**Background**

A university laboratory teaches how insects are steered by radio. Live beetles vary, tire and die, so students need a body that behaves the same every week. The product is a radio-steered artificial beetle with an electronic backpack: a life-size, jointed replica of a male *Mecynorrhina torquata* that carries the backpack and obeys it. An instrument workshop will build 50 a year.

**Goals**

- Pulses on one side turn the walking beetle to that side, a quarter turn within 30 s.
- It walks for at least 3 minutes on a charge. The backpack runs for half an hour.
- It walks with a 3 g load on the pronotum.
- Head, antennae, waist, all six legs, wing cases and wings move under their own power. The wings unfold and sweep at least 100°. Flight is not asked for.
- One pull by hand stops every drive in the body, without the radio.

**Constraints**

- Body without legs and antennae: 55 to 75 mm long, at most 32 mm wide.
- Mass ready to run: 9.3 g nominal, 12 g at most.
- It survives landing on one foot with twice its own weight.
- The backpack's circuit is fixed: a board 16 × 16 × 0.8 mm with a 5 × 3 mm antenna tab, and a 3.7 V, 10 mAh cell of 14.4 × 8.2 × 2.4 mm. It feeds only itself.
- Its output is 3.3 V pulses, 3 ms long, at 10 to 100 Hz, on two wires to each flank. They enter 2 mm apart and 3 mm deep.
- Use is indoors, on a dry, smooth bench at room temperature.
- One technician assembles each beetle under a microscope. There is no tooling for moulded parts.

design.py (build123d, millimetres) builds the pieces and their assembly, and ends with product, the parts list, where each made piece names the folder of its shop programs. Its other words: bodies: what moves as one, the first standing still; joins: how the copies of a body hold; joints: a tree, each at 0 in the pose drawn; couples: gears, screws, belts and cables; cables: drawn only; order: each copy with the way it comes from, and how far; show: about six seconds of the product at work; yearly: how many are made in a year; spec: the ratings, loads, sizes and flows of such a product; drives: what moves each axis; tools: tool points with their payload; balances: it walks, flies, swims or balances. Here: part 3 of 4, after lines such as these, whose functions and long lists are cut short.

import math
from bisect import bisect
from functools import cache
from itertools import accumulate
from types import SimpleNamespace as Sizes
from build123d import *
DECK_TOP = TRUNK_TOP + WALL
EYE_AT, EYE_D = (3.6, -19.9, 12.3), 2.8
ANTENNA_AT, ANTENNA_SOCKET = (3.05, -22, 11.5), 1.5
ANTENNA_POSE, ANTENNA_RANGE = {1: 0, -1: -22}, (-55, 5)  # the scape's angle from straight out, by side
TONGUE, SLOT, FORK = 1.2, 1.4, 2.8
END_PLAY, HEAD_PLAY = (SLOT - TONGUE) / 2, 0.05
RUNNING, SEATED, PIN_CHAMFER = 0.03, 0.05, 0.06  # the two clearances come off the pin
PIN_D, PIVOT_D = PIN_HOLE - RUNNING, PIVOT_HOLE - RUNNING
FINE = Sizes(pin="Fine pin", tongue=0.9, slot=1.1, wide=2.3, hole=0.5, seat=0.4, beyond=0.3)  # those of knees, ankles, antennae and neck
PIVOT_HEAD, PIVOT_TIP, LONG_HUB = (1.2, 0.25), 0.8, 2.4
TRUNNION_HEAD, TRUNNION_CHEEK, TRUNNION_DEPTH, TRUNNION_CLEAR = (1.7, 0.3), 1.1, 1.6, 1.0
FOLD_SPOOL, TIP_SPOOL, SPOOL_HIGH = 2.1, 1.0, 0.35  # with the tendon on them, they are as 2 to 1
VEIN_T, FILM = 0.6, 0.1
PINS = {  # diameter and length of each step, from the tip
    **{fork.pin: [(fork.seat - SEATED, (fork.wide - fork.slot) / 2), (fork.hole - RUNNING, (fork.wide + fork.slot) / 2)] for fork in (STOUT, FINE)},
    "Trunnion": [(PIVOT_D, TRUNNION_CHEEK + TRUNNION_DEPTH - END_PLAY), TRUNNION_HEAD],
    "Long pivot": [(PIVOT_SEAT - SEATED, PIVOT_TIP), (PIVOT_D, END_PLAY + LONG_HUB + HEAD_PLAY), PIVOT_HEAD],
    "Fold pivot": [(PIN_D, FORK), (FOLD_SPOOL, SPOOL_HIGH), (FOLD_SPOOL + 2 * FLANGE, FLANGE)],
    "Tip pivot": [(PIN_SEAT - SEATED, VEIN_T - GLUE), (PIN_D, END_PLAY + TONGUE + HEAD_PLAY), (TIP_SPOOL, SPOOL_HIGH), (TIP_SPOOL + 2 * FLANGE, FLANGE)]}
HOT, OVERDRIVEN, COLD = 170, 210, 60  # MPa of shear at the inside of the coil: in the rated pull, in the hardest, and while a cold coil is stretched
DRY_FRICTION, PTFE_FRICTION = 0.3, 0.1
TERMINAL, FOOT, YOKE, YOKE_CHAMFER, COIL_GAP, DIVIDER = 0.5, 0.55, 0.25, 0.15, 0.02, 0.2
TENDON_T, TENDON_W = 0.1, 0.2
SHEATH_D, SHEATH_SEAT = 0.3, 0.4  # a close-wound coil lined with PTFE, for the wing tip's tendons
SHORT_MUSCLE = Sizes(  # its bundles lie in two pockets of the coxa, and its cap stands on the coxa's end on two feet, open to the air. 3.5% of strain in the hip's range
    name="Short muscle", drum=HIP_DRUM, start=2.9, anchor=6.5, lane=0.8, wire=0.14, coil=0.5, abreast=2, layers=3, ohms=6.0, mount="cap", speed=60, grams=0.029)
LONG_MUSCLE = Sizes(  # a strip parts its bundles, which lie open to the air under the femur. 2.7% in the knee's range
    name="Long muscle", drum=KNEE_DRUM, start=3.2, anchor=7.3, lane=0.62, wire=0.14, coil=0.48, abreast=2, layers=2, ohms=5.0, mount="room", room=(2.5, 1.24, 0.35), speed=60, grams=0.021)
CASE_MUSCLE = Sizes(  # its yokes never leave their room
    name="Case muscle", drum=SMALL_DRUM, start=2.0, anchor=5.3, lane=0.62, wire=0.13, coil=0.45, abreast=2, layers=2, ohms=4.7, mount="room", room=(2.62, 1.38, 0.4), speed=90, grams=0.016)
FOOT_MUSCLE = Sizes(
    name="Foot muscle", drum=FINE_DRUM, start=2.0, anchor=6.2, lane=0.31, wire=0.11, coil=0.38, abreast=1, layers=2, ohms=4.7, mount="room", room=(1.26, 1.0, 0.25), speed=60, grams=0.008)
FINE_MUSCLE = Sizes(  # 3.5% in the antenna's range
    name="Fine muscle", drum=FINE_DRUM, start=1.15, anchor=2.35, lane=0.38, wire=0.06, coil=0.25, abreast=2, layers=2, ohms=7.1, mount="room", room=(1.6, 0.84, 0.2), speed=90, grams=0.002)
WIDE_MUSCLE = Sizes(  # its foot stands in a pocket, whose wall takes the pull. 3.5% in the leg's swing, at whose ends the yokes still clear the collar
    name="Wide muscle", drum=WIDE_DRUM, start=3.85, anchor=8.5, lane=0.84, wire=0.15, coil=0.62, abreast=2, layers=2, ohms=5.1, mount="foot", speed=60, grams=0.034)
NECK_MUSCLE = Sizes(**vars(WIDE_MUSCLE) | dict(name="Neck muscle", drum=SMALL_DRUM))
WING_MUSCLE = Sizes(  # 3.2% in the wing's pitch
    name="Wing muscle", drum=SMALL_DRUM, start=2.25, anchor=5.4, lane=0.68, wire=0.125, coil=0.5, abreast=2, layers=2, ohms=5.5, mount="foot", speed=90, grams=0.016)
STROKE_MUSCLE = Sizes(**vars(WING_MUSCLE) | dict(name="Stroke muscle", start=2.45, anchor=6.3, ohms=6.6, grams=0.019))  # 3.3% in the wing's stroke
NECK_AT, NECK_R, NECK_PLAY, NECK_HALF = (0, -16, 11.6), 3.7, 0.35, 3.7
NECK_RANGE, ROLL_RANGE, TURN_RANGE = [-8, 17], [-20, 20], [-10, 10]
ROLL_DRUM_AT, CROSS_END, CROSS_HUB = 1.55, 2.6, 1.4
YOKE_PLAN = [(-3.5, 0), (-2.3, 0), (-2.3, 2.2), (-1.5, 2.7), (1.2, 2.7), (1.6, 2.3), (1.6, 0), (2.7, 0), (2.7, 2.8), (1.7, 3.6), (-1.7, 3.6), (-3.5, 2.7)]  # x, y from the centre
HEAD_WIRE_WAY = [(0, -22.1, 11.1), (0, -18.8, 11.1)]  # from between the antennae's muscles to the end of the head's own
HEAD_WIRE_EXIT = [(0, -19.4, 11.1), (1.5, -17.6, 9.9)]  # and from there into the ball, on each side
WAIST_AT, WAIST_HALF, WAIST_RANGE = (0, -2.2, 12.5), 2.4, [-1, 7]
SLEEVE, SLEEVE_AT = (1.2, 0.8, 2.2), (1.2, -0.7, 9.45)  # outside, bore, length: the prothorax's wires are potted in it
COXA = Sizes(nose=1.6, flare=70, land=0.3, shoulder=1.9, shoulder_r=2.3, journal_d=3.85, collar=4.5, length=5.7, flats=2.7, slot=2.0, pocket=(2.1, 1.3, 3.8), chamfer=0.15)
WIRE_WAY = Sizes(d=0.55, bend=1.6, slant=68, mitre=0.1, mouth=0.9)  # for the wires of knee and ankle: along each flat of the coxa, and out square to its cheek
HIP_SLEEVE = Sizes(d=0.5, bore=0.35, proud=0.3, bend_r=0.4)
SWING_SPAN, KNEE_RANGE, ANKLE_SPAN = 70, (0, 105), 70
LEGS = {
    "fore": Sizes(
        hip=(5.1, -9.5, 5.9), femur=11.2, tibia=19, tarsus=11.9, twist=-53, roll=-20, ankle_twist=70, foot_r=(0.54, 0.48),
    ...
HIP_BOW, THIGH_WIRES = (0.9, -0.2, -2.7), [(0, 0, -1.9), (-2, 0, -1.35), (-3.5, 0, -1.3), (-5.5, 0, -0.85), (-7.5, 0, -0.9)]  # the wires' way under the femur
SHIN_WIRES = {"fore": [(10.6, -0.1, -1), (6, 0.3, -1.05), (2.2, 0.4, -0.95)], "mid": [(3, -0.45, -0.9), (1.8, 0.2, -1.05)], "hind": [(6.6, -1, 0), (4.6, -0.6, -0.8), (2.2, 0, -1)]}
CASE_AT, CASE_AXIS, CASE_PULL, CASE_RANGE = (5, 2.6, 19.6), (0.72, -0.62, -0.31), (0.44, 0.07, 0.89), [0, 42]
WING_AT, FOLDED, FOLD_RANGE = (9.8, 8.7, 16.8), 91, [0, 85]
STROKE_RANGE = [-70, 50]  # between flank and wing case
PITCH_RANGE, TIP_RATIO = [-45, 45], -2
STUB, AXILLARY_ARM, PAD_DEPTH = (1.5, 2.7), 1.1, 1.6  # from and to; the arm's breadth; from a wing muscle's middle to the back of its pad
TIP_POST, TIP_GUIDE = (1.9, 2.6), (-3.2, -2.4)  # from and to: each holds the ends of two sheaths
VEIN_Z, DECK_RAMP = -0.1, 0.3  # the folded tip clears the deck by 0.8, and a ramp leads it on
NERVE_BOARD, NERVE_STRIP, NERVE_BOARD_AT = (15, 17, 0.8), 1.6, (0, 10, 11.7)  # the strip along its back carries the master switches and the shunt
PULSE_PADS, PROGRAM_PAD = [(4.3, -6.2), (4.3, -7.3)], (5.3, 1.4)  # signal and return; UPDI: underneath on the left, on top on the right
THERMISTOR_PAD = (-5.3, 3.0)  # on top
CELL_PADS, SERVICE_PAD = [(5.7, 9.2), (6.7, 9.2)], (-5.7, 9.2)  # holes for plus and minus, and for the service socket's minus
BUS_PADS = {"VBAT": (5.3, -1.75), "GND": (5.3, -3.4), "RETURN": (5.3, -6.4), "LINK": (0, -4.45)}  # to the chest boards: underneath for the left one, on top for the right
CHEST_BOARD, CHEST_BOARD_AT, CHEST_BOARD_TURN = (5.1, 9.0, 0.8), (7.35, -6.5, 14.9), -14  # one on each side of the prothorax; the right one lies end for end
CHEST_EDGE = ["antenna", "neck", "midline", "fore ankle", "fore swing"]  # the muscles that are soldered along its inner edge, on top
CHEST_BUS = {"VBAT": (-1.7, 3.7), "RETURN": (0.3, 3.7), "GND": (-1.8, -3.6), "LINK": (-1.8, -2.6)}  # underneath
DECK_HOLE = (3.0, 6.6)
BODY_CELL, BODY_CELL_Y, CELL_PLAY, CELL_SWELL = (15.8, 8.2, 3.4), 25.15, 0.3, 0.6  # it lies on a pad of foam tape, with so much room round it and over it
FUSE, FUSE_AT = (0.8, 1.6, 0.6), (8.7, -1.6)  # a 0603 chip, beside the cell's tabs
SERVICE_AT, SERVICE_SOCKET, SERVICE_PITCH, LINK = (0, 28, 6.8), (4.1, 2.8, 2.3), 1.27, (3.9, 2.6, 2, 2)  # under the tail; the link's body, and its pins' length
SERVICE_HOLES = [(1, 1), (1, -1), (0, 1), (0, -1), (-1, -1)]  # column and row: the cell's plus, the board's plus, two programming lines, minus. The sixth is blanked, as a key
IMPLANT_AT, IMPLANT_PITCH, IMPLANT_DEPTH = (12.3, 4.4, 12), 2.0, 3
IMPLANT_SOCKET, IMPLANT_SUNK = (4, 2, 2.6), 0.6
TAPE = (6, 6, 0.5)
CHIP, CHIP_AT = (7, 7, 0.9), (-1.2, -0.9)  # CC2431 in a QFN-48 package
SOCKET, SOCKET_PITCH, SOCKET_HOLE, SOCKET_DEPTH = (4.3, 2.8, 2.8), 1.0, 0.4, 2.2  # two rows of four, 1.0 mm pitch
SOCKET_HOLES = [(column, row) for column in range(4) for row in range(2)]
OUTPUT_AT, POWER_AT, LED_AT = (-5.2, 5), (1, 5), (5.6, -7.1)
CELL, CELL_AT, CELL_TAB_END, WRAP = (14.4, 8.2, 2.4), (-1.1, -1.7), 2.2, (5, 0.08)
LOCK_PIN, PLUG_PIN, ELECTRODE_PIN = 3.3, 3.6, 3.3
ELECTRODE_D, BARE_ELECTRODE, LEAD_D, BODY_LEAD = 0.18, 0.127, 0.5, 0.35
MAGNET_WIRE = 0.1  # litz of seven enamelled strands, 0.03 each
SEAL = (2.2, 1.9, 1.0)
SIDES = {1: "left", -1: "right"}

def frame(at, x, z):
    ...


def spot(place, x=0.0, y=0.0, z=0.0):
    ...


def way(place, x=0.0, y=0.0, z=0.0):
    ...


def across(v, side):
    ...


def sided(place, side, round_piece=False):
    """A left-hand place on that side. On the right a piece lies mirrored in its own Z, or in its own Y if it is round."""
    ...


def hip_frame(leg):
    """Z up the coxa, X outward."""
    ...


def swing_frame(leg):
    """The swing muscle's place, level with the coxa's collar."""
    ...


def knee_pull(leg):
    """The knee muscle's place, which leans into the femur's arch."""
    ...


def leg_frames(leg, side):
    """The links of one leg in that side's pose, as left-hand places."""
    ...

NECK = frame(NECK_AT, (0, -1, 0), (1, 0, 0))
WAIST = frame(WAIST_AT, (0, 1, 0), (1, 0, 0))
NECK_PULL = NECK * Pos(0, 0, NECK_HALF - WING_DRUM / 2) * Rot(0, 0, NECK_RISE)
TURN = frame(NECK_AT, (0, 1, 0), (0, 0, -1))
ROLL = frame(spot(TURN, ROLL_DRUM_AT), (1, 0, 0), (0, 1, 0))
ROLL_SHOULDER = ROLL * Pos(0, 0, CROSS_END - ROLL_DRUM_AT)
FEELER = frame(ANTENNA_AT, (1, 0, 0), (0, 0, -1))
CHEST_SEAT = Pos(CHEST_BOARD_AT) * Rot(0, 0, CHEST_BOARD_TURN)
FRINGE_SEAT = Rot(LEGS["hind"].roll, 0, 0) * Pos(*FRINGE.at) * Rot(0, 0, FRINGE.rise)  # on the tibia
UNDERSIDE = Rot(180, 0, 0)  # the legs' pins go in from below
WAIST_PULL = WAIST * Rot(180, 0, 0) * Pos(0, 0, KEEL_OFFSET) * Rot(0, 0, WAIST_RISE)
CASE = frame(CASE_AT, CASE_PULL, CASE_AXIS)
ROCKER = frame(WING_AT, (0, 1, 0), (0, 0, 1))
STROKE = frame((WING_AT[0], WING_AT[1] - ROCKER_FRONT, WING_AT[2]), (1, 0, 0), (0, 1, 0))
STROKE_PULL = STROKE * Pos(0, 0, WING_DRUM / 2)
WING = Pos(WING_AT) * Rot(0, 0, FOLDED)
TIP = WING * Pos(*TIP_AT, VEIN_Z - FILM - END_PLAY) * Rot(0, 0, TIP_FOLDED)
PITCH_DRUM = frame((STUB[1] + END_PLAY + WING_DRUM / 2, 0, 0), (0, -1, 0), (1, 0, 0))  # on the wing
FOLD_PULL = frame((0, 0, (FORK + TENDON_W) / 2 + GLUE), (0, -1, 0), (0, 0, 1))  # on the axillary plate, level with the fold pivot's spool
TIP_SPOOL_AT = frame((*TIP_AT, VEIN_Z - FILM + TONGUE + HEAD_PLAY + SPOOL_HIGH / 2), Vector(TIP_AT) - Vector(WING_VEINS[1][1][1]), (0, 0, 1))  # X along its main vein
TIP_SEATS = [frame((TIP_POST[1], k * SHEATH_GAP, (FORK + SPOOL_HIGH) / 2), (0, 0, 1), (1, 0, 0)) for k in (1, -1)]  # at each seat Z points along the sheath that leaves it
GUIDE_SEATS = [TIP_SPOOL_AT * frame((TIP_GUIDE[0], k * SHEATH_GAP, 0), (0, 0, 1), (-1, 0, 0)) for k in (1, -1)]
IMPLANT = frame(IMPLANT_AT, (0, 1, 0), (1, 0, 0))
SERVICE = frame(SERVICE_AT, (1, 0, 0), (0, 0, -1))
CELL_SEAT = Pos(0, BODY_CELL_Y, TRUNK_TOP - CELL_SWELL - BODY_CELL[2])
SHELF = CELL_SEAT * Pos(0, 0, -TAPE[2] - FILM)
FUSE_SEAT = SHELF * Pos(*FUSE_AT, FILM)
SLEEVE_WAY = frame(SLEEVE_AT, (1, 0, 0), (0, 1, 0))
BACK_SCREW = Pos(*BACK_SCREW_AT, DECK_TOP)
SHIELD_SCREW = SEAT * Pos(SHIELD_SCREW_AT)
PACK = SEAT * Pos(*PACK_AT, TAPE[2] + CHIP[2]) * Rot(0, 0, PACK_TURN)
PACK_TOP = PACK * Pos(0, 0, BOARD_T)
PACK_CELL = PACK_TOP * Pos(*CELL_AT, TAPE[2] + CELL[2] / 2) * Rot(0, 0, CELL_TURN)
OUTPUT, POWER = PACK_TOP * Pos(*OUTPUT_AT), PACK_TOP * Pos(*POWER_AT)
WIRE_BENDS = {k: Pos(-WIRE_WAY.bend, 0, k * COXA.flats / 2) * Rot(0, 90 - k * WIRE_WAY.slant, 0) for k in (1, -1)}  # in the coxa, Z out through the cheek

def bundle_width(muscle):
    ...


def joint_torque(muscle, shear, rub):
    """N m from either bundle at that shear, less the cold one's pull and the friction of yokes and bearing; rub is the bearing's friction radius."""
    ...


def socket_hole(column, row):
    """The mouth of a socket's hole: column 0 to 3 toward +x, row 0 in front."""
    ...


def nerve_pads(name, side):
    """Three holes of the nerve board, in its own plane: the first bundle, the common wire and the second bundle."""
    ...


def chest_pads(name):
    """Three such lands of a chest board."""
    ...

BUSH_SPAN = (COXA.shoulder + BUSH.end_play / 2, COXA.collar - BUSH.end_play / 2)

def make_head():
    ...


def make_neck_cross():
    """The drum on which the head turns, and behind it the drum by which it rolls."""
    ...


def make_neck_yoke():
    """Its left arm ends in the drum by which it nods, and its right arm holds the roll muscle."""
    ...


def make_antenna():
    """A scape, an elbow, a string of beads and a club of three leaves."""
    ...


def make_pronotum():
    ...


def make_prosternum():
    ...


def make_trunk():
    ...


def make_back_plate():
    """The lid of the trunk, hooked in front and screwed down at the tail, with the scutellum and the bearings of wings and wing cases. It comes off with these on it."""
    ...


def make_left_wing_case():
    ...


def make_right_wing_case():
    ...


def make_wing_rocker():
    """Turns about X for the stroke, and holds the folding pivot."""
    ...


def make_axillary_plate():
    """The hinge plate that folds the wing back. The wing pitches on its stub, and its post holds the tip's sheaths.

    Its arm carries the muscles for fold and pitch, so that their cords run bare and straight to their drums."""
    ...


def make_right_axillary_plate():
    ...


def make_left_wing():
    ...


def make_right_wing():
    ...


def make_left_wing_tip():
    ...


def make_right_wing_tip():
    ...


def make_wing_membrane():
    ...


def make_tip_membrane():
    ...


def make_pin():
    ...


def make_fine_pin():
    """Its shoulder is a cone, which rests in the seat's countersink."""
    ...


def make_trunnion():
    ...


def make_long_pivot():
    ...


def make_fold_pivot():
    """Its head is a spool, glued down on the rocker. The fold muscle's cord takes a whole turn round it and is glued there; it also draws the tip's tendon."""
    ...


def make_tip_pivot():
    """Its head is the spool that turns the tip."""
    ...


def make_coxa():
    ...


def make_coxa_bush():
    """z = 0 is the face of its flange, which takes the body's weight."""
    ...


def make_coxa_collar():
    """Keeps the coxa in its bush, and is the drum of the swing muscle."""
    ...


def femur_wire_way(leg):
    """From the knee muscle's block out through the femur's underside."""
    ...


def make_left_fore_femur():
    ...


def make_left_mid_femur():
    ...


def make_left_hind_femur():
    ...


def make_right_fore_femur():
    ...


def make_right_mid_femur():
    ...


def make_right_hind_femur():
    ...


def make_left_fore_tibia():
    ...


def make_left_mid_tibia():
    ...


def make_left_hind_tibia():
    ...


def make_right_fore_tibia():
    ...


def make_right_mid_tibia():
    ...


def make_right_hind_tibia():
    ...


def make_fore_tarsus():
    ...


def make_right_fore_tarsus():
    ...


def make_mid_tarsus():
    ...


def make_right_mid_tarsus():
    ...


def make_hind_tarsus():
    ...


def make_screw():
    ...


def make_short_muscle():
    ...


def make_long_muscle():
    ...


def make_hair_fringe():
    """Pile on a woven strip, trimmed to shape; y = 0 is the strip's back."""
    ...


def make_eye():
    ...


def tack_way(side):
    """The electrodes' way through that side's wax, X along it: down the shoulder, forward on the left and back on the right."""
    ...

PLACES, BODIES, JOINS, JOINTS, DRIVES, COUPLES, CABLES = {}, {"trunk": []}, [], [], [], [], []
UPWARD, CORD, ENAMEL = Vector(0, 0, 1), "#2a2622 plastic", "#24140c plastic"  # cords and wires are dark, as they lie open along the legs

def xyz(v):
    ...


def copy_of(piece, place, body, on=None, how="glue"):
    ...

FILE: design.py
def put(name, heading=None, travel=6):
    return {"put": [name], "from": xyz(heading), "travel": travel} if heading else {"put": [name]}


def put_by(name, *moves):
    return {"put": [name], "path": [xyz(move) for move in moves]}


def in_place(name, how):
    return {"put": [name], "in_place": how}


def hinge(name, on, moves, place, limits, side=1, **more):
    """A hinge about the Z of a left-hand place; the two sides count their angles alike."""
    place = sided(place, side)
    JOINTS.append({"name": name, "type": "hinge", "on": on, "moves": moves, "at": xyz(place.position), "axis": xyz(way(place, z=1)), **({"range": limits} if limits else {}), **more})


FINE_RUB, PIN_RUB, PIVOT_RUB = (DRY_FRICTION * d / 2 for d in (FINE.hole - RUNNING, PIN_D, PIVOT_D))
BUSH_RUB = PTFE_FRICTION * COXA.journal_d / 2 * (2 * COXA.collar + TONGUE - sum(BUSH_SPAN)) / (BUSH_SPAN[1] - BUSH_SPAN[0])  # the collar overhangs the bush
FOLD_RUB = PIN_RUB * 2 * FOLD_PULL.position.Z / TONGUE  # the spool overhangs the axillary plate's bearing
ROLL_RUB = PIVOT_RUB * (1 + 2 * (CROSS_END - ROLL_DRUM_AT + END_PLAY) / LONG_HUB)  # the roll drum overhangs the yoke's bearing
TILT_DRAG = 0.00015  # N m of friction from the standing leg, which cocks its coxa
TIP_DRAG = 0.00005  # N m that the wing's tip and its sheaths take from the fold


def fit_muscle(joint, muscle, pull, side, origin, insertion, rub=PIN_RUB, less=0.0):
    """A muscle pair on its origin and the tendon on its insertion, each a (copy, body); gives the two copies."""
    pair = copy_of(muscle.name, sided(pull, side, muscle.mount == "foot"), origin[1], origin[0])
    band = copy_of(muscle.drum.tendon, sided(pull, side), insertion[1], insertion[0])
    rated, peak = (round(joint_torque(muscle, shear, rub) - less, 6) for shear in (HOT, OVERDRIVEN))  # alike both ways
    DRIVES.append({"joint": joint, "by": [pair, band], "rated": rated, "peak": peak, "speed": muscle.speed})  # of one joint in one stroke; it turns back when its coils have cooled
    return pair, band


def fit_pin(piece, shoulder, side, body, seat, mirrored_seat=True):
    """The step that puts a pin in, down the Z of the place of its shoulder."""
    place = sided(shoulder, side, mirrored_seat)
    return put(copy_of(piece, place, body, seat), way(place, z=1), round(sum(length for _, length in PINS[piece]) + 0.6, 1))


def fit_screws(place, body):
    return [put(copy_of("Screw", at := sided(place, side, True), body), way(at, z=1), 4) for side in SIDES]


FAR_CHEEK, FINE_CHEEK = Pos(0, 0, -SLOT / 2), Pos(0, 0, -FINE.slot / 2)


def fit_leg(kind, side, base, base_body):
    """One leg with its four muscle pairs; gives the steps that build it and set it in its bush."""
    leg, name, title = LEGS[kind], f"{SIDES[side]} {kind}", f"{SIDES[side].title()} {kind}"
    at, (swing, lift, knee, ankle) = leg_frames(leg, side), leg.pose[side]
    out = lambda place, **axis: across(way(place, **axis), side)
    coxa_body, femur_body, tibia_body, tarsus_body = (f"{name} {link}" for link in ("coxa", "femur", "tibia", "tarsus"))
    bush = copy_of("Coxa bush", sided(hip_frame(leg) * Pos(0, 0, BUSH_SPAN[0]), side, True), base_body, base, "press")
    coxa = copy_of("Coxa", sided(at.coxa, side), coxa_body)
    sleeve = copy_of("Hip sleeve", sided(at.coxa * Rot(90, 0, 0), side), coxa_body, coxa)
    collar = copy_of("Coxa collar", sided(hip_frame(leg) * Rot(0, 0, swing) * Pos(0, 0, COXA.collar + TONGUE / 2), side), coxa_body, coxa)
    thigh = copy_of(f"{title} femur", sided(at.femur, side), femur_body)
    shin = copy_of(f"{title} tibia", sided(at.tibia, side), tibia_body)
    foot = copy_of(f"{title if side < 0 and kind != 'hind' else kind.title()} tarsus", sided(at.tarsus, side), tarsus_body)
    hair = [put(copy_of("Hair fringe", sided(at.tibia * FRINGE_SEAT, side), tibia_body, shin), out(at.tibia * FRINGE_SEAT, y=1), 3)] if kind == "hind" else []

    # The prothorax widens behind the fore hip: that leg swings back low, once the middle leg has stepped back, and is raised ahead.
    stepped_back = {f"{SIDES[side]} mid swing": LEGS["mid"].pose[1][0] - LEGS["mid"].pose[side][0]}
    lowered = {"after": {**stepped_back, f"{name} lift": -lift}} if kind == "fore" else {}
    ahead = {"after": {f"{name} swing": leg.swing_mid - SWING_SPAN / 2 - swing}} if kind == "fore" else {}
    hinge(f"{name} swing", base_body, coxa_body, hip_frame(leg), [leg.swing_mid - SWING_SPAN / 2 - swing, leg.swing_mid + SWING_SPAN / 2 - swing], side, **lowered)
    hinge(f"{name} lift", coxa_body, femur_body, at.coxa, [limit - lift for limit in leg.lift], side, **ahead)
    hinge(f"{name} knee", femur_body, tibia_body, at.knee * Rot(180, 0, 0), [limit - knee for limit in KNEE_RANGE], side)
    hinge(f"{name} ankle", tibia_body, tarsus_body, at.ankle, [leg.ankle_top - ANKLE_SPAN - ankle, leg.ankle_top - ankle], side)

    swinger, swing_band = fit_muscle(f"{name} swing", WIDE_MUSCLE, swing_frame(leg), side, (base, base_body), (collar, coxa_body), BUSH_RUB, less=TILT_DRAG)
    lifter, lift_band = fit_muscle(f"{name} lift", leg.lifter, at.coxa, side, (coxa, coxa_body), (thigh, femur_body))
    flexer, knee_band = fit_muscle(f"{name} knee", LONG_MUSCLE, at.femur * knee_pull(leg), side, (thigh, femur_body), (shin, tibia_body), FINE_RUB)
    gripper, ankle_band = fit_muscle(f"{name} ankle", FOOT_MUSCLE, at.ankle, side, (shin, tibia_body), (foot, tarsus_body), FINE_RUB)

    up_coxa = out(at.coxa, x=-1)
    under_cradle, over_cap, past_ribs = {"fore": ([], 2.6, (7, 0, 0)), "mid": ([], 2.2, (0, 3, 0)), "hind": ([Vector(0, -6.8, 0)], 2.6, (0, 0, 0))}[kind]
    return [
        put(bush, -up_coxa, 4), put_by(swinger, up_coxa * 0.65, *under_cradle, UPWARD * 7),
        {"group": f"{name} leg", "steps": [
            put(thigh), put(flexer, out(at.femur * knee_pull(leg), x=1), 10),
            {"group": f"{name} shank", "steps": [
                put(shin), *hair, put(gripper, out(at.ankle, x=1), 10), put(foot, out(at.tarsus, x=1), 3),
                fit_pin("Fine pin", at.ankle * UNDERSIDE * FINE_CHEEK, side, tibia_body, shin), in_place(ankle_band, "wound")]},
            put(f"@{name} shank", out(at.knee, x=1), 4), fit_pin("Fine pin", at.knee * UNDERSIDE * FINE_CHEEK, side, femur_body, thigh), in_place(knee_band, "wound"),
            {"group": f"{name} hip", "steps": [put(coxa), in_place(sleeve, "threaded"), put(lifter, up_coxa, 7)]}, put(f"@{name} hip", up_coxa, 4),
            fit_pin("Pin", at.coxa * Pos(0, 0, -side * SLOT / 2), side, coxa_body, coxa, False), in_place(lift_band, "wound")]},
        put(f"@{name} leg", -up_coxa, 7), put_by(collar, up_coxa * over_cap, across(past_ribs, side) + UPWARD * 6), in_place(swing_band, "wound")]


def fit_wing(side, back):
    """One wing with its case and four muscle pairs; gives the steps that set the wing on the back plate, then those for its case."""
    name, title = SIDES[side], SIDES[side].title()
    out = lambda place, **axis: across(way(place, **axis), side)
    rocker_body, axillary_body, wing_body, tip_body, case_body_ = (f"{name} {link}" for link in ("rocker", "axillary", "wing", "wing tip", "wing case"))
    rocker = copy_of("Wing rocker", sided(ROCKER, side), rocker_body)
    axillary = copy_of("Axillary plate" if side > 0 else "Right axillary plate", sided(WING, side), axillary_body)
    wing = copy_of(f"{title} wing", sided(WING, side), wing_body)
    film = copy_of("Wing membrane", sided(WING * Pos(0, 0, VEIN_Z - FILM / 2), side), wing_body, wing)
    tip = copy_of(f"{title} wing tip", sided(TIP, side), tip_body)
    tip_film = copy_of("Tip membrane", sided(TIP * Pos(0, 0, -VEIN_T - FILM / 2), side), tip_body, tip)
    case = copy_of(f"{title} wing case", Location(), case_body_)

    opened = {f"{name} wing case": CASE_RANGE[1], f"{name} hind lift": LEGS["hind"].pose[-1][1] - LEGS["hind"].pose[side][1]}  # case up, hind leg down
    spread = {**opened, f"{name} wing fold": FOLD_RANGE[1], f"{name} mid swing": LEGS["mid"].pose[-1][0] - LEGS["mid"].pose[side][0]}  # and the middle leg forward
    hinge(f"{name} wing case", "trunk", case_body_, CASE, CASE_RANGE, side)
    hinge(f"{name} wing stroke", "trunk", rocker_body, STROKE * Rot(180, 0, 0), STROKE_RANGE, side, after=spread)
    hinge(f"{name} wing fold", rocker_body, axillary_body, WING * Rot(180, 0, 0), FOLD_RANGE, side, after=opened)
    hinge(f"{name} wing pitch", axillary_body, wing_body, WING * Rot(0, 90, 0), PITCH_RANGE, side, after=spread)
    hinge(f"{name} wing tip", wing_body, tip_body, TIP * Rot(180, 0, 0), sorted(TIP_RATIO * limit for limit in FOLD_RANGE), side)
    COUPLES.append({"follows": f"{name} wing tip", "drive": f"{name} wing fold", "ratio": TIP_RATIO, "cable": True})

    fold_pivot = fit_pin("Fold pivot", ROCKER * Pos(0, 0, FORK / 2), side, rocker_body, rocker)
    folder, fold_band = fit_muscle(f"{name} wing fold", WING_MUSCLE, WING * FOLD_PULL, side, (axillary, axillary_body), (*fold_pivot["put"], rocker_body), FOLD_RUB, TIP_DRAG)
    pitcher, pitch_band = fit_muscle(f"{name} wing pitch", WING_MUSCLE, WING * PITCH_DRUM, side, (axillary, axillary_body), (wing, wing_body), PIVOT_RUB)
    beater, stroke_band = fit_muscle(f"{name} wing stroke", STROKE_MUSCLE, STROKE_PULL, side, (back, "trunk"), (rocker, rocker_body), PIVOT_RUB)
    opener, case_band = fit_muscle(f"{name} wing case", CASE_MUSCLE, CASE, side, (back, "trunk"), (case, case_body_))
    below = [
        put(opener, out(CASE, x=1), 9), put(beater, (0, 1, 0), 2),
        put_by(rocker, (0, 1.2, 0), UPWARD * 5), fit_pin("Long pivot", STROKE * Pos(0, 0, -END_PLAY), side, "trunk", back), in_place(stroke_band, "wound"),
        {"group": f"{name} wing", "steps": [
            put(axillary), put(folder, UPWARD, 3), put(pitcher, out(WING, x=1), 3),
            put(wing, out(WING, x=1), 3), fit_pin("Long pivot", WING * frame((STUB[1], 0, 0), (0, 1, 0), (1, 0, 0)), side, axillary_body, axillary), in_place(pitch_band, "wound"),
            put(film, -UPWARD, 3), put(tip, -UPWARD, 3), put(tip_film, -UPWARD, 3), fit_pin("Tip pivot", TIP, side, tip_body, tip)]},
        put_by(f"@{name} wing", (0, 2.6, 0), UPWARD * 8), fold_pivot, in_place(fold_band, "wound")]
    cover = [put(case, out(CASE, x=1), 10), fit_pin("Pin", CASE * FAR_CHEEK, side, "trunk", back) | {"travel": 7}, in_place(case_band, "wound")]
    return below, cover


def fit_antenna(side):
    """One antenna with its muscle pair; gives the steps that set it in the head."""
    name, place = f"{SIDES[side]} antenna", Pos(ANTENNA_AT) * Rot(0, 0, ANTENNA_POSE[side])
    antenna = copy_of("Antenna", sided(place, side), name)
    hinge(name, "head", name, place, [limit - ANTENNA_POSE[side] for limit in ANTENNA_RANGE], side)
    pair, band = fit_muscle(name, FINE_MUSCLE, FEELER, side, (HEAD_1, "head"), (antenna, name), FINE_RUB)
    return [put(pair, (side, 0, 0), 5), put(antenna, (side, 0, 0), 3), fit_pin("Fine pin", FEELER * FINE_CHEEK, side, "head", HEAD_1) | {"travel": 6}, in_place(band, "wound")]


def fit_trunnions(place, half, *moves):
    shoulder = place * Pos(0, 0, half + END_PLAY + TRUNNION_CHEEK)
    return [put_by(copy_of("Trunnion", sided(shoulder, side, True), "prothorax", CHEST_1), *(across(move, side) for move in moves)) for side in SIDES]


TRUNK_1 = copy_of("Trunk", Location(), "trunk")
BACK_1 = copy_of("Back plate", Location(), "trunk")
CHEST_1 = copy_of("Prosternum", Location(), "prothorax")
SHIELD_1 = copy_of("Pronotum", Location(), "prothorax")
HEAD_1 = copy_of("Head", Location(), "head")
hinge("waist", "trunk", "prothorax", WAIST, WAIST_RANGE)
YOKE_1, CROSS_1 = copy_of("Neck yoke", Location(), "neck yoke"), copy_of("Neck cross", Location(), "neck cross")
hinge("neck", "prothorax", "neck yoke", NECK, NECK_RANGE)
hinge("neck roll", "neck yoke", "neck cross", ROLL, ROLL_RANGE)
hinge("neck turn", "neck cross", "head", TURN, TURN_RANGE)
WAIST_PAIR = fit_muscle("waist", WIDE_MUSCLE, WAIST_PULL, 1, (CHEST_1, "prothorax"), (TRUNK_1, "trunk"), PIVOT_RUB)
NECK_PAIR = fit_muscle("neck", NECK_MUSCLE, NECK_PULL, 1, (CHEST_1, "prothorax"), (YOKE_1, "neck yoke"), PIVOT_RUB)
ROLL_PAIR = fit_muscle("neck roll", FINE_MUSCLE, ROLL, 1, (YOKE_1, "neck yoke"), (CROSS_1, "neck cross"), ROLL_RUB)
TURN_PAIR = fit_muscle("neck turn", FINE_MUSCLE, TURN, 1, (HEAD_1, "head"), (CROSS_1, "neck cross"), FINE_RUB)
CHEST_BOARDS = [copy_of("Chest board", sided(CHEST_SEAT, side, True) * Pos(0, 0, -CHEST_BOARD[2] / 2), "prothorax", CHEST_1) for side in SIDES]
NERVE_1 = copy_of("Nerve board", Pos(NERVE_BOARD_AT), "trunk", TRUNK_1)
HEAT_SHIELD_1 = copy_of("Heat shield", SHELF * Pos(0, 0, FILM / 2), "trunk", TRUNK_1)
FUSE_1 = copy_of("Fuse", FUSE_SEAT, "trunk", HEAT_SHIELD_1)
SERVICE_1 = copy_of("Service socket", SERVICE, "trunk", TRUNK_1)
FLANK_SOCKETS = {side: copy_of("Body socket", sided(IMPLANT * Pos(0, 0, -IMPLANT_SUNK), side, True), "trunk", TRUNK_1) for side in SIDES}
WINGS = [fit_wing(side, BACK_1) for side in SIDES]

PACK_BOARD = copy_of("Backpack board", PACK, "prothorax")
PACK_CHIP = copy_of("Radio chip", PACK * Pos(*CHIP_AT), "prothorax", PACK_BOARD, "solder")
PACK_SOCKETS = [copy_of("Socket", place, "prothorax") for place in (OUTPUT, POWER)]
CONTACTS = [{hole: copy_of("Socket contact", place * socket_hole(*hole) * Rot(0, 0, 180 * (1 - hole[1])), "prothorax", PACK_BOARD, "solder") for hole in SOCKET_HOLES}
            for place in (OUTPUT, POWER)]
SEAT_TAPE = copy_of("Tape pad", PACK * Pos(CHIP_AT[0] / 2, CHIP_AT[1] / 2, -TAPE[2] - CHIP[2]), "prothorax", SHIELD_1)
CELL_TAPE = copy_of("Tape pad", PACK_TOP * Pos(CELL_AT[0] - 1.5, CELL_AT[1]), "prothorax", PACK_BOARD)
CELL_1 = copy_of("Cell", PACK_CELL, "prothorax", CELL_TAPE)
JOINS.append([PACK_CHIP, SEAT_TAPE, "glue"])
BODY_TAPE = copy_of("Tape pad", CELL_SEAT * Pos(0, 0, -TAPE[2]), "trunk", HEAT_SHIELD_1)
BODY_CELL_1 = copy_of("Body cell", CELL_SEAT * Pos(0, 0, BODY_CELL[2] / 2), "trunk", BODY_TAPE)
PACK_UP = way(PACK, z=1)
ELECTRODE_HOLES = {1: [(2, 0), (3, 0)], -1: [(1, 0), (0, 0)]}  # signal and return
PLUG, PLUG_HOLES, SPARE_HOLE = POWER * socket_hole(0.5, 0), [(0, 0), (1, 0)], (3, 1)


def plug_in(piece, socket, hole):
    """A pin in the output (0) or the power socket (1)."""
    return copy_of(piece, (OUTPUT, POWER)[socket] * socket_hole(*hole) * Pos(0, 0, -SOCKET_DEPTH), "prothorax", CONTACTS[socket][hole], "press")


# The trunk stays open until its 60 muscle wires are drawn up through the nerve board and soldered from above. The back plate's 24 are long enough to lay it beside the trunk.
ORDER = [
    put(TRUNK_1), put(SERVICE_1, -UPWARD, 4),
    *[step for kind in ("hind", "mid") for side in SIDES for step in fit_leg(kind, side, TRUNK_1, "trunk")],
    *[put(copy_of("Wire sleeve", sided(SLEEVE_WAY, side, True), "trunk", TRUNK_1), (0, -1, 0), 3) for side in SIDES],
    *[put(socket, (side, 0, 0), 5) for side, socket in FLANK_SOCKETS.items()],
    put(CHEST_1, (0, -1, 0), 8), *fit_trunnions(WAIST, WAIST_HALF, (4.2, 0, 0), UPWARD * 5),
    *[step for side in SIDES for step in fit_leg("fore", side, CHEST_1, "prothorax")],
    {"group": "head", "steps": [
        put(HEAD_1), put(TURN_PAIR[0], (0, 1, 0), 5), *[step for side in SIDES for step in fit_antenna(side)],
        *[put(copy_of("Eye", Pos(across(EYE_AT, side)), "head", HEAD_1), (side, 0, 0), 4) for side in SIDES],
        {"group": "neck", "steps": [
            put(YOKE_1), put_by(ROLL_PAIR[0], (0.9, 0, 0), UPWARD * 4), put(CROSS_1, (0, -1, 0), 4),
            fit_pin("Long pivot", ROLL_SHOULDER, 1, "neck cross", CROSS_1), in_place(ROLL_PAIR[1], "wound")]},
        put("@neck", (0, 1, 0), 4), fit_pin("Fine pin", TURN * FINE_CHEEK, 1, "head", HEAD_1) | {"travel": 6}, in_place(TURN_PAIR[1], "wound")]},
    put_by("@head", (0, 0, 1.2), (0, -4, 7)), *fit_trunnions(NECK, NECK_HALF, (3.6, 0, 0)),
    put_by(NECK_PAIR[0], (0.5, 0, 0), way(NECK_PULL, x=-2), UPWARD * 6), in_place(NECK_PAIR[1], "wound"),
    put_by(WAIST_PAIR[0], (-0.6, 0, 0), (0, -3, 1.5), UPWARD * 7), in_place(WAIST_PAIR[1], "wound"),
    *[put(name, UPWARD) for name in (*CHEST_BOARDS, NERVE_1, HEAT_SHIELD_1, FUSE_1, BODY_TAPE)],
    {"group": "body cell", "steps": [put(BODY_CELL_1), in_place(copy_of("Cell guard", PLACES["Body cell"][0], "trunk", BODY_CELL_1), "wound")]}, put("@body cell", UPWARD),
    {"group": "back", "steps": [put(BACK_1), *[step for below, _ in WINGS for step in below]]},
    put_by("@back", (0, 0.7, 0), UPWARD * 8), *fit_screws(BACK_SCREW, "trunk"),
    *[step for _, cover in WINGS for step in cover],
    put(SHIELD_1, UPWARD, 8), *fit_screws(SHIELD_SCREW, "prothorax"),
    *[put(copy_of("Electrode pin", sided(IMPLANT * Pos(k * IMPLANT_PITCH / 2, 0, -IMPLANT_DEPTH), side, True), "trunk", socket, "press"), (side, 0, 0), 4)
      for side, socket in FLANK_SOCKETS.items() for k in (1, -1)],
    *[in_place(copy_of("Wax seal", sided(IMPLANT, side, True), "trunk", TRUNK_1), "poured") for side in SIDES],
    put(SEAT_TAPE, PACK_UP, 3),
    {"group": "backpack", "steps": [put(PACK_BOARD), put(PACK_CHIP, -PACK_UP, 3),
                                    *[{**put(name, PACK_UP, 4), "put": [name, *contacts.values()]} for name, contacts in zip(PACK_SOCKETS, CONTACTS)]]},
    put("@backpack", PACK_UP, 6),
    *[put(plug_in("Locking pin", 0, hole), PACK_UP, 4) for holes in ELECTRODE_HOLES.values() for hole in holes],
    put(plug_in("Locking pin", 1, SPARE_HOLE), PACK_UP, 4),
    *[in_place(copy_of(name, Location(), "prothorax", SHIELD_1), "poured") for name in ("Wax tack", "Right wax tack")],
    put(CELL_TAPE, PACK_UP, 3),
    {"group": "cell", "steps": [put(CELL_1), in_place(copy_of("Cell wrap", PACK_CELL, "prothorax", CELL_1), "wound")]},
    put("@cell", PACK_UP, 5),
    {"put": [copy_of("Plug", PLUG, "prothorax"), *(plug_in("Plug pin", 1, hole) for hole in PLUG_HOLES)], "from": xyz(PACK_UP), "travel": 4},

    put(copy_of("Body plug", SERVICE, "trunk", SERVICE_1, "press"), -UPWARD, 3)]

# ======== Electrics
# Backpack rail: Cell 3.7 V 10 mAh -> red and black leads -> Plug -> power Socket -> 3.3 V regulator, 35 mA while the radio sends.
#   The chip's program switches the radio off between short exchanges, and averages 15 mA at most.
#   Two pins of the Radio chip give 3.3 V, 3 ms pulses at 10 to 100 Hz -> output Socket -> two silver electrodes a side, each soldered to an Electrode pin
#   -> Body socket in the flank -> 68 kOhm and an input on the Nerve board: 48 uA. Pulses shorten the stride and the wing's stroke on their side,
#   and at 100 Hz they reverse that side's legs. Pulling the Plug stops them.
# Body rail: Body cell 3.7 V 25 mAh, 0.75 A at most -> Fuse 1 A -> Service socket -> Body plug -> Nerve board: two controllers and 56 MOSFETs.
#   Four wires (rail, ground, return, link) go on through the waist to each Chest board: one controller and 10 MOSFETs, for that side's antenna, fore swing and fore ankle.
#   The left one also turns and nods the head; the right one rolls it and bends the waist.
#   Each of the 38 muscle pairs has three enamelled wires: a common one from the rail, and one from each bundle (4.7 to 7.1 Ohm) to a MOSFET of its own.
#   All return through two master switches in series, which resistors hold off in reset and in programming, and through one shunt; with wires and fuse they add 1.1 Ohm.
#   Only one bundle is on at a time, for a millisecond, with 0.65 A at most, so those of all moving joints warm together. The shunt gives its resistance, which falls by a seventh as it shortens:
#   that is each joint's feedback, scaled at its two ends when the beetle is tested, and a bundle whose resistance has bottomed gets no more heat.
#   The cell's thermistor has a third lead, to an input with its pull-up: above 50 C the master switches stay off.
#   Walking takes 0.35 A on average and empties the cell in 250 s, after 0.55 m; the wings alone take 0.1 A, and standing only the controllers' 6 mA.
#   The Body plug under the tail is the stop: pulling it cuts all drives. A lead in its place, keyed alike, charges the cell, feeds the body and programs the Nerve board.

def cable(d, finish, stations, side=1):
    """Stations are (body, point) or (body, point, heading), given for the left side."""
    points = [Vector(s[1]) for s in stations]
    step = lambda a, b: (points[b] - points[a]).normalized() if 0 <= a and b < len(points) else Vector()
    headings = [Vector(s[2]) if len(s) > 2 else step(k - 1, k) + step(k, k + 1) for k, s in enumerate(stations)]
    CABLES.append({"d": d, "finish": finish, "through": [[s[0], xyz(across(p, side)), xyz(across(h.normalized(), side))] for s, p, h in zip(stations, points, headings)]})


def on(body, *points):
    return [(body, point) for point in points]


def sheathed(side, start, first, loop, last, end):
    """A tendon from drum to drum, in a sheath that runs from one seat to another; a seat is (body, place, length)."""
    ends = [[(body, spot(seat, z=-length), way(seat, z=k)), (body, seat.position, way(seat, z=k))][::k] for k, (body, seat, length) in ((1, first), (-1, last))]
    sheath = [*ends[0], *loop, *ends[1]]
    cable(TENDON_T, CORD, [start, *sheath, end], side)
    cable(SHEATH_D, "steel", sheath, side)


def to_pad(pad, from_above=False):
    """The last station of a wire that is soldered into the nerve board."""
    return ("trunk", Vector(NERVE_BOARD_AT) + pad + UPWARD * (NERVE_BOARD[2] if from_above else 0), -UPWARD if from_above else UPWARD)


def to_chest(pad, from_above=True):
    """The last station of a wire that is soldered to a chest board."""
    return ("prothorax", spot(CHEST_SEAT, pad.X, pad.Y, CHEST_BOARD[2] * (0.5 if from_above else -0.5)), -UPWARD if from_above else UPWARD)


def nerve(name, side, body, pull, muscle, stations, from_above=False):
    """Three wires side by side from a muscle's terminal block to their pads on a board. Where they cross a joint they hang in a free bow, and are tacked with silicone at its ends."""
    if muscle in (WIDE_MUSCLE, NECK_MUSCLE):
        start = (body, spot(pull, -muscle.anchor - TERMINAL / 2, 0, bundle_width(muscle) / 2), way(pull, z=1))
    elif muscle is FOOT_MUSCLE:
        start = (body, spot(pull, -muscle.anchor - TERMINAL, -TERMINAL / 2), stations[0][2])
    else:
        start = (body, spot(pull, -muscle.anchor - TERMINAL), way(pull, x=-1))
    ends = [to_chest(pad) for pad in chest_pads(name)] if name in CHEST_EDGE else [to_pad(pad, from_above) for pad in nerve_pads(name, 1)]
    stations = [start, *stations]
    for k, end in zip((-1, 0, 1), ends):
        apart, shifted = way(pull, y=1), []
        for s, ahead in zip(stations, [*stations[1:], end]):
            fanned = s is start and muscle.mount != "room"  # an open block has a terminal behind each bundle
            along = (s[2] if fanned else Vector(ahead[1]) - Vector(s[1])).normalized()
            apart = (apart - along * apart.dot(along)).normalized()
            shifted.append((s[0], Vector(s[1]) + apart * k * (muscle.lane if fanned else 1.1 * MAGNET_WIRE), *s[2:]))
        cable(MAGNET_WIRE, ENAMEL, [*shifted, end], side)


def under(name, drop=1.1):
    """A station under that group of holes, or with a negative drop over it."""
    return ("trunk", Vector(NERVE_BOARD_AT) + nerve_pads(name, 1)[1] - UPWARD * drop)


def round_chest(name):
    """Stations beside a chest board's inner edge, and over that group of lands."""
    edge, y = -CHEST_BOARD[0] / 2, chest_pads(name)[1].Y
    return on("prothorax", spot(CHEST_SEAT, edge - 0.3, y, -0.5), spot(CHEST_SEAT, edge, y, 1))


def through_waist(outward, upward):
    """Stations at both ends of the sleeve, in one quarter of its bore."""
    return [("trunk", spot(SLEEVE_WAY, 0.14 * outward, -0.14 * upward, along), (0, 1, 0)) for along in (0, SLEEVE[2])]


def wire_leg(kind, side):
    leg, name = LEGS[kind], f"{SIDES[side]} {kind}"
    at, pull = leg_frames(leg, side), swing_frame(leg)
    base = "prothorax" if kind == "fore" else "trunk"
    coxa, thigh, up = f"{name} coxa", f"{name} femur", way(at.coxa, x=-1)
    top = SHORT_MUSCLE.anchor + TERMINAL
    above = lambda x, y: spot(hip_frame(leg), x, y, top + 0.5)
    arriving = lambda pads: round_chest(pads) if pads in CHEST_EDGE else [under(pads)]
    off_block = spot(pull, -WIDE_MUSCLE.anchor, 0, 1.1)
    lift_way, knee_way, swing_way = {
        "fore": (on(base, above(0.2, 1), (2.7, -6.2, 12), (2.1, -4.6, 9.8), (1.5, -2.6, 9.4)) + through_waist(-1, 1) + on("trunk", (2.4, 2.2, 10.4), (4.6, 2.6, 10.8)),
                 on(base, above(0.7, 2.2), (3.3, -5.8, 12.1), (2.4, -4.7, 9.9), (1.8, -2.6, 9.4)) + through_waist(1, 1) + on("trunk", (3, 2.1, 10.2), (5.8, 2.8, 10.5), (6.3, 6.2, 10.7)),
                 on(base, off_block)),
        "mid": (on(base, above(0, 1), (0.7, 10, 10), (0.5, 15, 10.2)), on(base, above(-0.6, 2.4), (1.2, 10, 10), (1, 14.6, 10.3)), on(base, off_block, (5, 12.6, 9.9))),
        "hind": (on(base, above(0, -1), (3.6, 12.6, 10.1)), on(base, above(-1.6, 1), (1.7, 15.6, 10), (4.4, 13.2, 10.3)), on(base, off_block, (3.6, 22.6, 9.4), (3.8, 20.3, 9.4), (5.8, 19.3, 10.3), (6.4, 17.4, 10.7)))}[kind]
    nerve(f"{kind} swing", side, base, pull, WIDE_MUSCLE, swing_way + arriving(f"{kind} swing"))
    nerve(f"{kind} lift", side, coxa, at.coxa, leg.lifter, [*lift_way, under(f"{kind} lift")])

    # The ankle's wires bow under the knee and are tacked along the femur. With the knee's they bow over the end of the hip's pin, where their length hardly changes, and go up the coxa in its sleeve.
    bore, bend, shin = [spot(at.femur, *end) for end in femur_wire_way(leg)], at.coxa * WIRE_BENDS[-1], f"{name} tibia"
    sleeved = [(coxa, spot(bend, z=along), way(bend, z=-1)) for along in (WIRE_WAY.mouth + HIP_SLEEVE.proud, 0.27)] + [
        (coxa, spot(at.coxa, -x, 0, -COXA.flats / 2), up) for x in (WIRE_WAY.bend + 0.27, COXA.length + HIP_SLEEVE.proud)]
    flexer, end = at.femur * knee_pull(leg), -FOOT_MUSCLE.anchor - TERMINAL
    nerve(f"{kind} knee", side, thigh, flexer, LONG_MUSCLE, [
        *[(thigh, bore[0] + (bore[1] - bore[0]) * t, bore[1] - bore[0]) for t in (0.4, 0.75)], (thigh, spot(at.femur, *HIP_BOW)), *sleeved, *knee_way, under(f"{kind} knee")])
    ankle_way = {"fore": on(base, above(0.8, 1.9)), "mid": on(base, above(-1.9, 1.5), (1, 3.4, 10.2)), "hind": on(base, above(-2, 1.2), (0.4, 14, 9.6), (0.3, 5, 9.9))}[kind]
    nerve(f"{kind} ankle", side, shin, at.ankle, FOOT_MUSCLE, [
        (shin, spot(at.ankle, end - 0.6, -0.7), way(at.ankle, -1.45, -1.2)), *on(shin, *(spot(at.tibia, *point) for point in SHIN_WIRES[kind])),
        *on(thigh, *(spot(flexer, *point) for point in THIGH_WIRES), bore[1], spot(at.femur, *HIP_BOW) - way(at.femur, z=0.3)), *sleeved, *ankle_way, *arriving(f"{kind} ankle")])


def wire_chest(side):
    """The head's wires leave its ball under the yoke, with slack for all three axes. Four more join the chest board to the nerve board."""
    fork, mouth = map(Vector, HEAD_WIRE_EXIT)
    from_head = lambda lower: [("head", fork + (mouth - fork) * 0.25, mouth - fork), ("head", mouth, mouth - fork), *on("prothorax", (2.2, -15.6, 9.5 - lower), (4, -13.8, 10.6 - lower), (5.2 + lower, -12.4, 12.8), (5.2 + lower, -10.4, 13.7))]
    nerve("antenna", side, "head", FEELER, FINE_MUSCLE, [("head", Vector(HEAD_WIRE_WAY[0]) + Vector(0.1, 0.7, 0), (0, 1, 0)), ("head", fork - Vector(-0.1, 0.5, 0), (0, 1, 0)), *from_head(0), *round_chest("antenna")])
    if side > 0:
        nerve("neck", side, "head", TURN, FINE_MUSCLE, [*from_head(0.35), *round_chest("neck")])
        nerve("midline", side, "prothorax", NECK_PULL, NECK_MUSCLE, on("prothorax", (4.7, -8.4, 17)) + round_chest("midline")[1:])
    else:
        nerve("neck", side, "neck yoke", sided(ROLL, side, True), FINE_MUSCLE, [
            ("neck yoke", across(spot(ROLL, YOKE_PLAN[0][0]), side), (1, 0, 0)), *on("prothorax", (4.8, -13.4, 12.4), (5.5, -10.4, 13.7)), *round_chest("neck")])
        nerve("midline", side, "prothorax", sided(WAIST_PULL, side, True), WIDE_MUSCLE, on("prothorax", (3.4, -9, 17)) + round_chest("midline")[1:])
    for k, (net, pad) in enumerate(BUS_PADS.items()):
        land = Vector(CHEST_BUS[net][0], side * CHEST_BUS[net][1])
        start, end, apart = to_chest(land, False), to_pad(Vector(pad), side < 0), Vector(0, 0, 1.2 * MAGNET_WIRE * k)
        under_board = [start[1] + Vector(0, 0.3, -0.9), Vector(5.3, -5.6, 12.8) + apart] if land.Y < 0 else [start[1] + Vector(-0.1, -0.5, -0.9), Vector(5.4, -4.8, 12.8) + apart]
        round_edge = [(0.8, 1.4, 10.9), (0.8, 1.35, 12.6), (1.6, 2.6, 13.1)] if side < 0 else [(1.6, 2.3, 10.4)]
        cable(MAGNET_WIRE, ENAMEL, [(*start[:2], -UPWARD), *on("prothorax", *under_board, Vector(2.7, -5.2, 11.6) + apart, Vector(1.3, -4.7, 9.5) + apart, (1.1, -2.6, 9.2)),
                                    *through_waist(1.5 - k, -1), *on("trunk", *(Vector(point) + Vector(0.15 * k, 0, 0) for point in round_edge), end[1] - end[2] * 0.5 - Vector(0.3, 0.4, 0)), end], side)


def service_loop(x, start, turn, end, z):
    """A hairpin over the nerve board, along y: 17 mm of wire or more, to lay the back plate aside."""
    ahead = math.copysign(0.5, turn - start)
    return on("trunk", (x, start, z), (x, turn, z), (x + 0.5, turn + ahead, z), (x + 1, turn, z), (x + 1, end, z))


def touch(drum, radius, toward, k):
    """Where a tendon from that point meets a drum, on one side or the other."""
    seen = (drum.inverse() * Pos(toward)).position
    angle = math.atan2(seen.Y, seen.X) + k * math.acos(radius / math.hypot(seen.X, seen.Y))
    return spot(drum, radius * math.cos(angle), radius * math.sin(angle))


def wire_wing(side):
    name, (x, y) = SIDES[side], DECK_HOLE
    over = lambda pads: [under(pads, -1.6)]
    nerve("wing case", side, "trunk", CASE, CASE_MUSCLE, on("trunk", spot(CASE, -7), (1.3, 3.4, 12.95), (0.6, 5.4, 13.5)) + service_loop(0.5, 7, 17, 5.6, 13.75) + on("trunk", (4, 4.8, 13.5)) + over("wing case"), True)
    nerve("wing stroke", side, "trunk", STROKE_PULL, STROKE_MUSCLE, on("trunk", (2.6, 5.7, 16.5), (x, y - 0.1, DECK_TOP + 0.3), (x - 0.1, y + 0.3, 14.2)) + service_loop(2.4, 8.4, 17, 8, 14) + over("wing stroke"), True)

    # Those for fold and pitch run back under the axillary plate to where its axes cross, and hang from there through the window.
    rocker, axillary, wing = f"{name} rocker", f"{name} axillary", f"{name} wing"
    on_plate = lambda *points: on(axillary, *(spot(WING, *point) for point in points))
    nerve("wing fold", side, axillary, WING * FOLD_PULL, WING_MUSCLE, on_plate((0, 6.8, 0.7), (0.1, 6.2, -0.45), (0.3, 2.6, -0.45), (0.3, 1.8, -1))
          + on("trunk", (9, 10.8, 12.9), (8.9, 14.6, 12.6), (7.2, 17.8, 13.4), (5, 18.3, 13.7)) + service_loop(4.2, 17.2, 8, 14.2, 13.7) + over("wing fold"), True)
    nerve("wing pitch", side, axillary, WING * PITCH_DRUM, WING_MUSCLE, on_plate((2.6, 6.8, -0.2), (1.3, 6.6, -0.5), (0.9, 5.4, -0.5), (0.9, 2.6, -0.5), (0.9, 1.7, -1))
          + on("trunk", (9.5, 11.2, 12.7), (9.3, 15, 12.5), (7.4, 18.3, 13.6), (5.4, 18.7, 14)) + service_loop(4.6, 17.5, 8, 15.6, 14) + over("wing pitch"), True)

    # The tip's tendons run from spool to spool, in sheaths that are nearly straight and have slack for the pitch.
    for j, k in enumerate((1, -1)):
        post, guide = (axillary, WING * TIP_SEATS[j], TIP_POST[1] - TIP_POST[0]), (wing, WING * GUIDE_SEATS[j], TIP_GUIDE[1] - TIP_GUIDE[0])
        sheathed(side, (rocker, touch(WING * Pos(0, 0, FORK / 2 + SPOOL_HIGH - TENDON_T / 2), (FOLD_SPOOL + TENDON_T) / 2, spot(post[1], z=-post[2]), k)), post,
                 on(wing, spot(WING, 5.4, 1 + k * 0.3, 1.7), spot(WING, 9, 2.2 + k * 0.2, 1.4), spot(WING, 13.5, 3.3 + k * 0.2, 1.1)), guide,
                 (f"{name} wing tip", touch(WING * TIP_SPOOL_AT, (TIP_SPOOL + TENDON_T) / 2, spot(guide[1], z=-guide[2]), -k)))


def wire_electrodes(side):
    """Two silver wires: from the output socket, under the board and out at its side, through the wax tack, to their pins in the flank; and on to the nerve board."""
    left = lambda place, *at: across(spot(place, *at), side)
    for k, hole, pad in zip((1, -1), ELECTRODE_HOLES[side], map(Vector, PULSE_PADS)):
        gap, site = 0.12 * k, IMPLANT * Pos(k * IMPLANT_PITCH / 2, 0)
        start = spot(socket_hole(*hole), 0, -(SOCKET_HOLE + BARE_ELECTRODE) / 2) + Vector(OUTPUT_AT)
        cable(BARE_ELECTRODE, "steel", on("prothorax", *(spot(PACK_TOP, *(start - UPWARD * deep)) for deep in (SOCKET_DEPTH - 0.5, 0))))
        if side > 0:  # between the sockets, round the back edge, and out from under the left side
            way_out = [start + Vector(0.7, -0.3, 0.5), (-2.1 + gap, 5.6, 2.6), (-2.1 + gap, 8.1, 0.6), (-2 + gap, 8.2, -1), (-0.6, 6.6 + gap, -1.5), (4, 3.5 + gap, -1.55), (7.5 + gap, 1.6, -1.4), (7.5 + gap, -3.2, -1.1), (8.4, -4.4 + gap, -1.1)]
        else:  # round the right edge, and out from under it again
            way_out = [start + Vector(-0.7, -0.4, 0.5), (-8.1, 4 + gap, 1.6), (-8.3, 3.4 + gap, -0.6), (-7.6 + gap, 1.6, -1.5), (-7.3 + gap, -3.6 - k, -1.4), (-8.4, -4.4 - 1.1 * k, -1.5)]
        cable(ELECTRODE_D, "white plastic", [
            ("prothorax", left(PACK_TOP, *start), across(PACK_UP, side)), *on("prothorax", *(left(PACK_TOP, *point) for point in way_out)),
            *[("prothorax", spot(tack_way(side), along, gap), way(tack_way(side), x=1)) for along in (-1.4, 1.5)],
            ("prothorax", (12.75, -4.2 - side + gap, 14.4 + gap)), ("prothorax", (12.4, -2.2 - 0.6 * side, 13 + 2 * gap)), ("trunk", (13.1, 0.8, 12.6 + 3 * gap)),
            ("trunk", spot(site, -0.5, 0, 1.35)), ("trunk", spot(site, z=SEAL[2]), (-1, 0, 0)), ("trunk", spot(site, z=ELECTRODE_PIN - IMPLANT_DEPTH), (-1, 0, 0))], side)
        tail = spot(site, z=-IMPLANT_SUNK - IMPLANT_SOCKET[2])
        cable(MAGNET_WIRE, ENAMEL, [("trunk", tail, (-1, 0, 0)), ("trunk", (8, tail.Y, 12.1 - side)), ("trunk", (5.2, NERVE_BOARD_AT[1] + pad.Y, 12.1 - 1.1 * side)), to_pad(pad, side < 0)], side)


for side in SIDES:
    for kind in LEGS:
        wire_leg(kind, side)
    wire_chest(side)
    wire_wing(side)
    wire_electrodes(side)


def service_tail(column, row):
    return ("trunk", Vector(SERVICE_AT) + Vector(column * SERVICE_PITCH, row * SERVICE_PITCH / 2, SERVICE_SOCKET[2]), UPWARD)


def along_rib(aside, z):
    """Under the cell's shelf, clear of the hind legs' coils, and up in front of it."""
    return on("trunk", *((aside, y, z) for y in (26.1, 25, 21.5, 20.3)), (aside + 0.6, 19.6, 9.9), (3.4, 19.5, 10.7))


PLUS_TAB, MINUS_TAB, THERMISTOR_TAB = (("trunk", spot(CELL_SEAT, BODY_CELL[0] / 2, y, BODY_CELL[2] / 2), (1, 0, 0)) for y in (-1.2, -2.1, -2.9))
FUSE_IN, FUSE_OUT = (("trunk", spot(FUSE_SEAT, 0, k * (FUSE[1] / 2 - 0.15), FUSE[2]), UPWARD * k) for k in (-1, 1))
cable(BODY_LEAD, "red plastic", [PLUS_TAB, ("trunk", (8.7, 23.4, 11.7)), FUSE_IN])
cable(BODY_LEAD, "red plastic", [FUSE_OUT, *on("trunk", (8.7, 24.7, 10.8), (8.6, 25.5, 10), (7.6, 26.3, 9.45), (3.4, 28.4, 9.45)), (*service_tail(*SERVICE_HOLES[0])[:2], (-1, 0, -1))])
cable(BODY_LEAD, "black plastic", [MINUS_TAB, *on("trunk", (9.4, 22.2, 11.8), (8.7, 20.6, 10.9), (7.4, 19.6, 10.7)), to_pad(Vector(CELL_PADS[1]))])
cable(MAGNET_WIRE, ENAMEL, [THERMISTOR_TAB, *on("trunk", (8.5, 21.4, 12.7), (6, 19.8, 13.1), (-3, 19.4, 13.1), (-5, 17.6, 13.1), (-5.2, 14, 13.1)), to_pad(Vector(THERMISTOR_PAD), True)])
cable(BODY_LEAD, "red plastic", [(*service_tail(*SERVICE_HOLES[1])[:2], (0, -1, 1)), ("trunk", (1.2, 26.8, 9.38)), *along_rib(0.9, 8.9), ("trunk", (5.2, 19.3, 10.9)), to_pad(Vector(CELL_PADS[0]))])
cable(BODY_LEAD, "black plastic", [(*service_tail(1, -1)[:2], (0, -1, 1)), ("trunk", (1.2, 26.8, 9.38)), *along_rib(0.9, 8.9), ("trunk", (5.2, 19.3, 10.9)), to_pad(across(SERVICE_PAD, -1))], -1)
for side in SIDES:  # the programming lines
    to_land = on("trunk", (4.6, 17.6, 11), (5.2, 12.4, 10.9)) if side > 0 else on("trunk", (5.8, 20.4, 11), (6.2, 20.5, 12.6), (5.6, 18, 13.2), (5.5, 12.4, 13.2))
    cable(MAGNET_WIRE, ENAMEL, [service_tail(0, side), *on("trunk", (0.4, 27.5 + 0.5 * side, 9.4), (0.5, 26.6, 9.25)), *along_rib(0.5, 9.05), *to_land, to_pad(Vector(PROGRAM_PAD), side < 0)], side)
for finish, way_round in (
        ("black plastic", [(5.8, -5.2, 1.2), (8, -3.2, 1.7), (7.9, 0.3, 3.1), (4.6, 2.4, 3.7), (2.2, 3, 3.9), (1, 3.8, 4.1), (0.5, 4.5, 4.1)]),
        ("red plastic", [(5.95, -1.6, 1), (8.8, -1.2, 1.1), (9.5, 0.9, 2.6), (6.9, 2.6, 4.1), (2.6, 2.2, 4.6), (0.2, 2.2, 4.6), (-0.8, 3.3, 4.6), (-0.5, 4.5, 4.1)])):
    cable(LEAD_D, finish, on("prothorax", *(spot(PACK_TOP, *point) for point in way_round)))


def copies(piece, shape):
    return [place * shape for place in PLACES[piece]]


if __name__ == "__main__":
    assembly = Compound(children=[
        *copies("Trunk", make_trunk()),  # Trunk
        *copies("Back plate", make_back_plate()),  # Back plate
        *copies("Prosternum", make_prosternum()),  # Prosternum
        *copies("Pronotum", make_pronotum()),  # Pronotum
        *copies("Head", make_head()),  # Head
        *copies("Eye", make_eye()),  # Eye
        *copies("Antenna", make_antenna()),  # Antenna
        *copies("Left wing case", make_left_wing_case()),  # Left wing case
        *copies("Right wing case", make_right_wing_case()),  # Right wing case
        *copies("Wing rocker", make_wing_rocker()),  # Wing rocker
        *copies("Axillary plate", make_axillary_plate()),  # Axillary plate
        *copies("Right axillary plate", make_right_axillary_plate()),  # Right axillary plate
        *copies("Left wing", make_left_wing()),  # Left wing
        *copies("Right wing", make_right_wing()),  # Right wing
        *copies("Left wing tip", make_left_wing_tip()),  # Left wing tip
        *copies("Right wing tip", make_right_wing_tip()),  # Right wing tip
        *copies("Wing membrane", make_wing_membrane()),  # Wing membrane
        *copies("Tip membrane", make_tip_membrane()),  # Tip membrane
        *copies("Coxa", make_coxa()),  # Coxa
        *copies("Coxa bush", make_coxa_bush()),  # Coxa bush
        *copies("Coxa collar", make_coxa_collar()),  # Coxa collar
        *copies("Left fore femur", make_left_fore_femur()),  # Left fore femur
        *copies("Left fore tibia", make_left_fore_tibia()),  # Left fore tibia
        *copies("Left mid femur", make_left_mid_femur()),  # Left mid femur
        *copies("Left mid tibia", make_left_mid_tibia()),  # Left mid tibia
        *copies("Left hind femur", make_left_hind_femur()),  # Left hind femur
        *copies("Left hind tibia", make_left_hind_tibia()),  # Left hind tibia
        *copies("Right fore femur", make_right_fore_femur()),  # Right fore femur
        *copies("Right fore tibia", make_right_fore_tibia()),  # Right fore tibia
        *copies("Right mid femur", make_right_mid_femur()),  # Right mid femur
        *copies("Right mid tibia", make_right_mid_tibia()),  # Right mid tibia
        *copies("Right hind femur", make_right_hind_femur()),  # Right hind femur
        *copies("Right hind tibia", make_right_hind_tibia()),  # Right hind tibia
        *copies("Fore tarsus", make_fore_tarsus()),  # Fore tarsus
        *copies("Mid tarsus", make_mid_tarsus()),  # Mid tarsus
        *copies("Hind tarsus", make_hind_tarsus()),  # Hind tarsus
        *copies("Right fore tarsus", make_right_fore_tarsus()),  # Right fore tarsus
        *copies("Right mid tarsus", make_right_mid_tarsus()),  # Right mid tarsus
        *copies("Hair fringe", make_hair_fringe()),  # Hair fringe
        *copies("Neck yoke", make_neck_yoke()),  # Neck yoke
        *copies("Neck cross", make_neck_cross()),  # Neck cross
        *copies("Fine pin", make_fine_pin()),  # Fine pin
        *copies("Long pivot", make_long_pivot()),  # Long pivot
        *copies("Fold pivot", make_fold_pivot()),  # Fold pivot
        *copies("Tip pivot", make_tip_pivot()),  # Tip pivot
        *copies("Pin", make_pin()),  # Pin
        *copies("Trunnion", make_trunnion()),  # Trunnion
        *copies("Screw", make_screw()),  # Screw
        *copies("Short muscle", make_short_muscle()),  # Short muscle
        *copies("Long muscle", make_long_muscle()),  # Long muscle
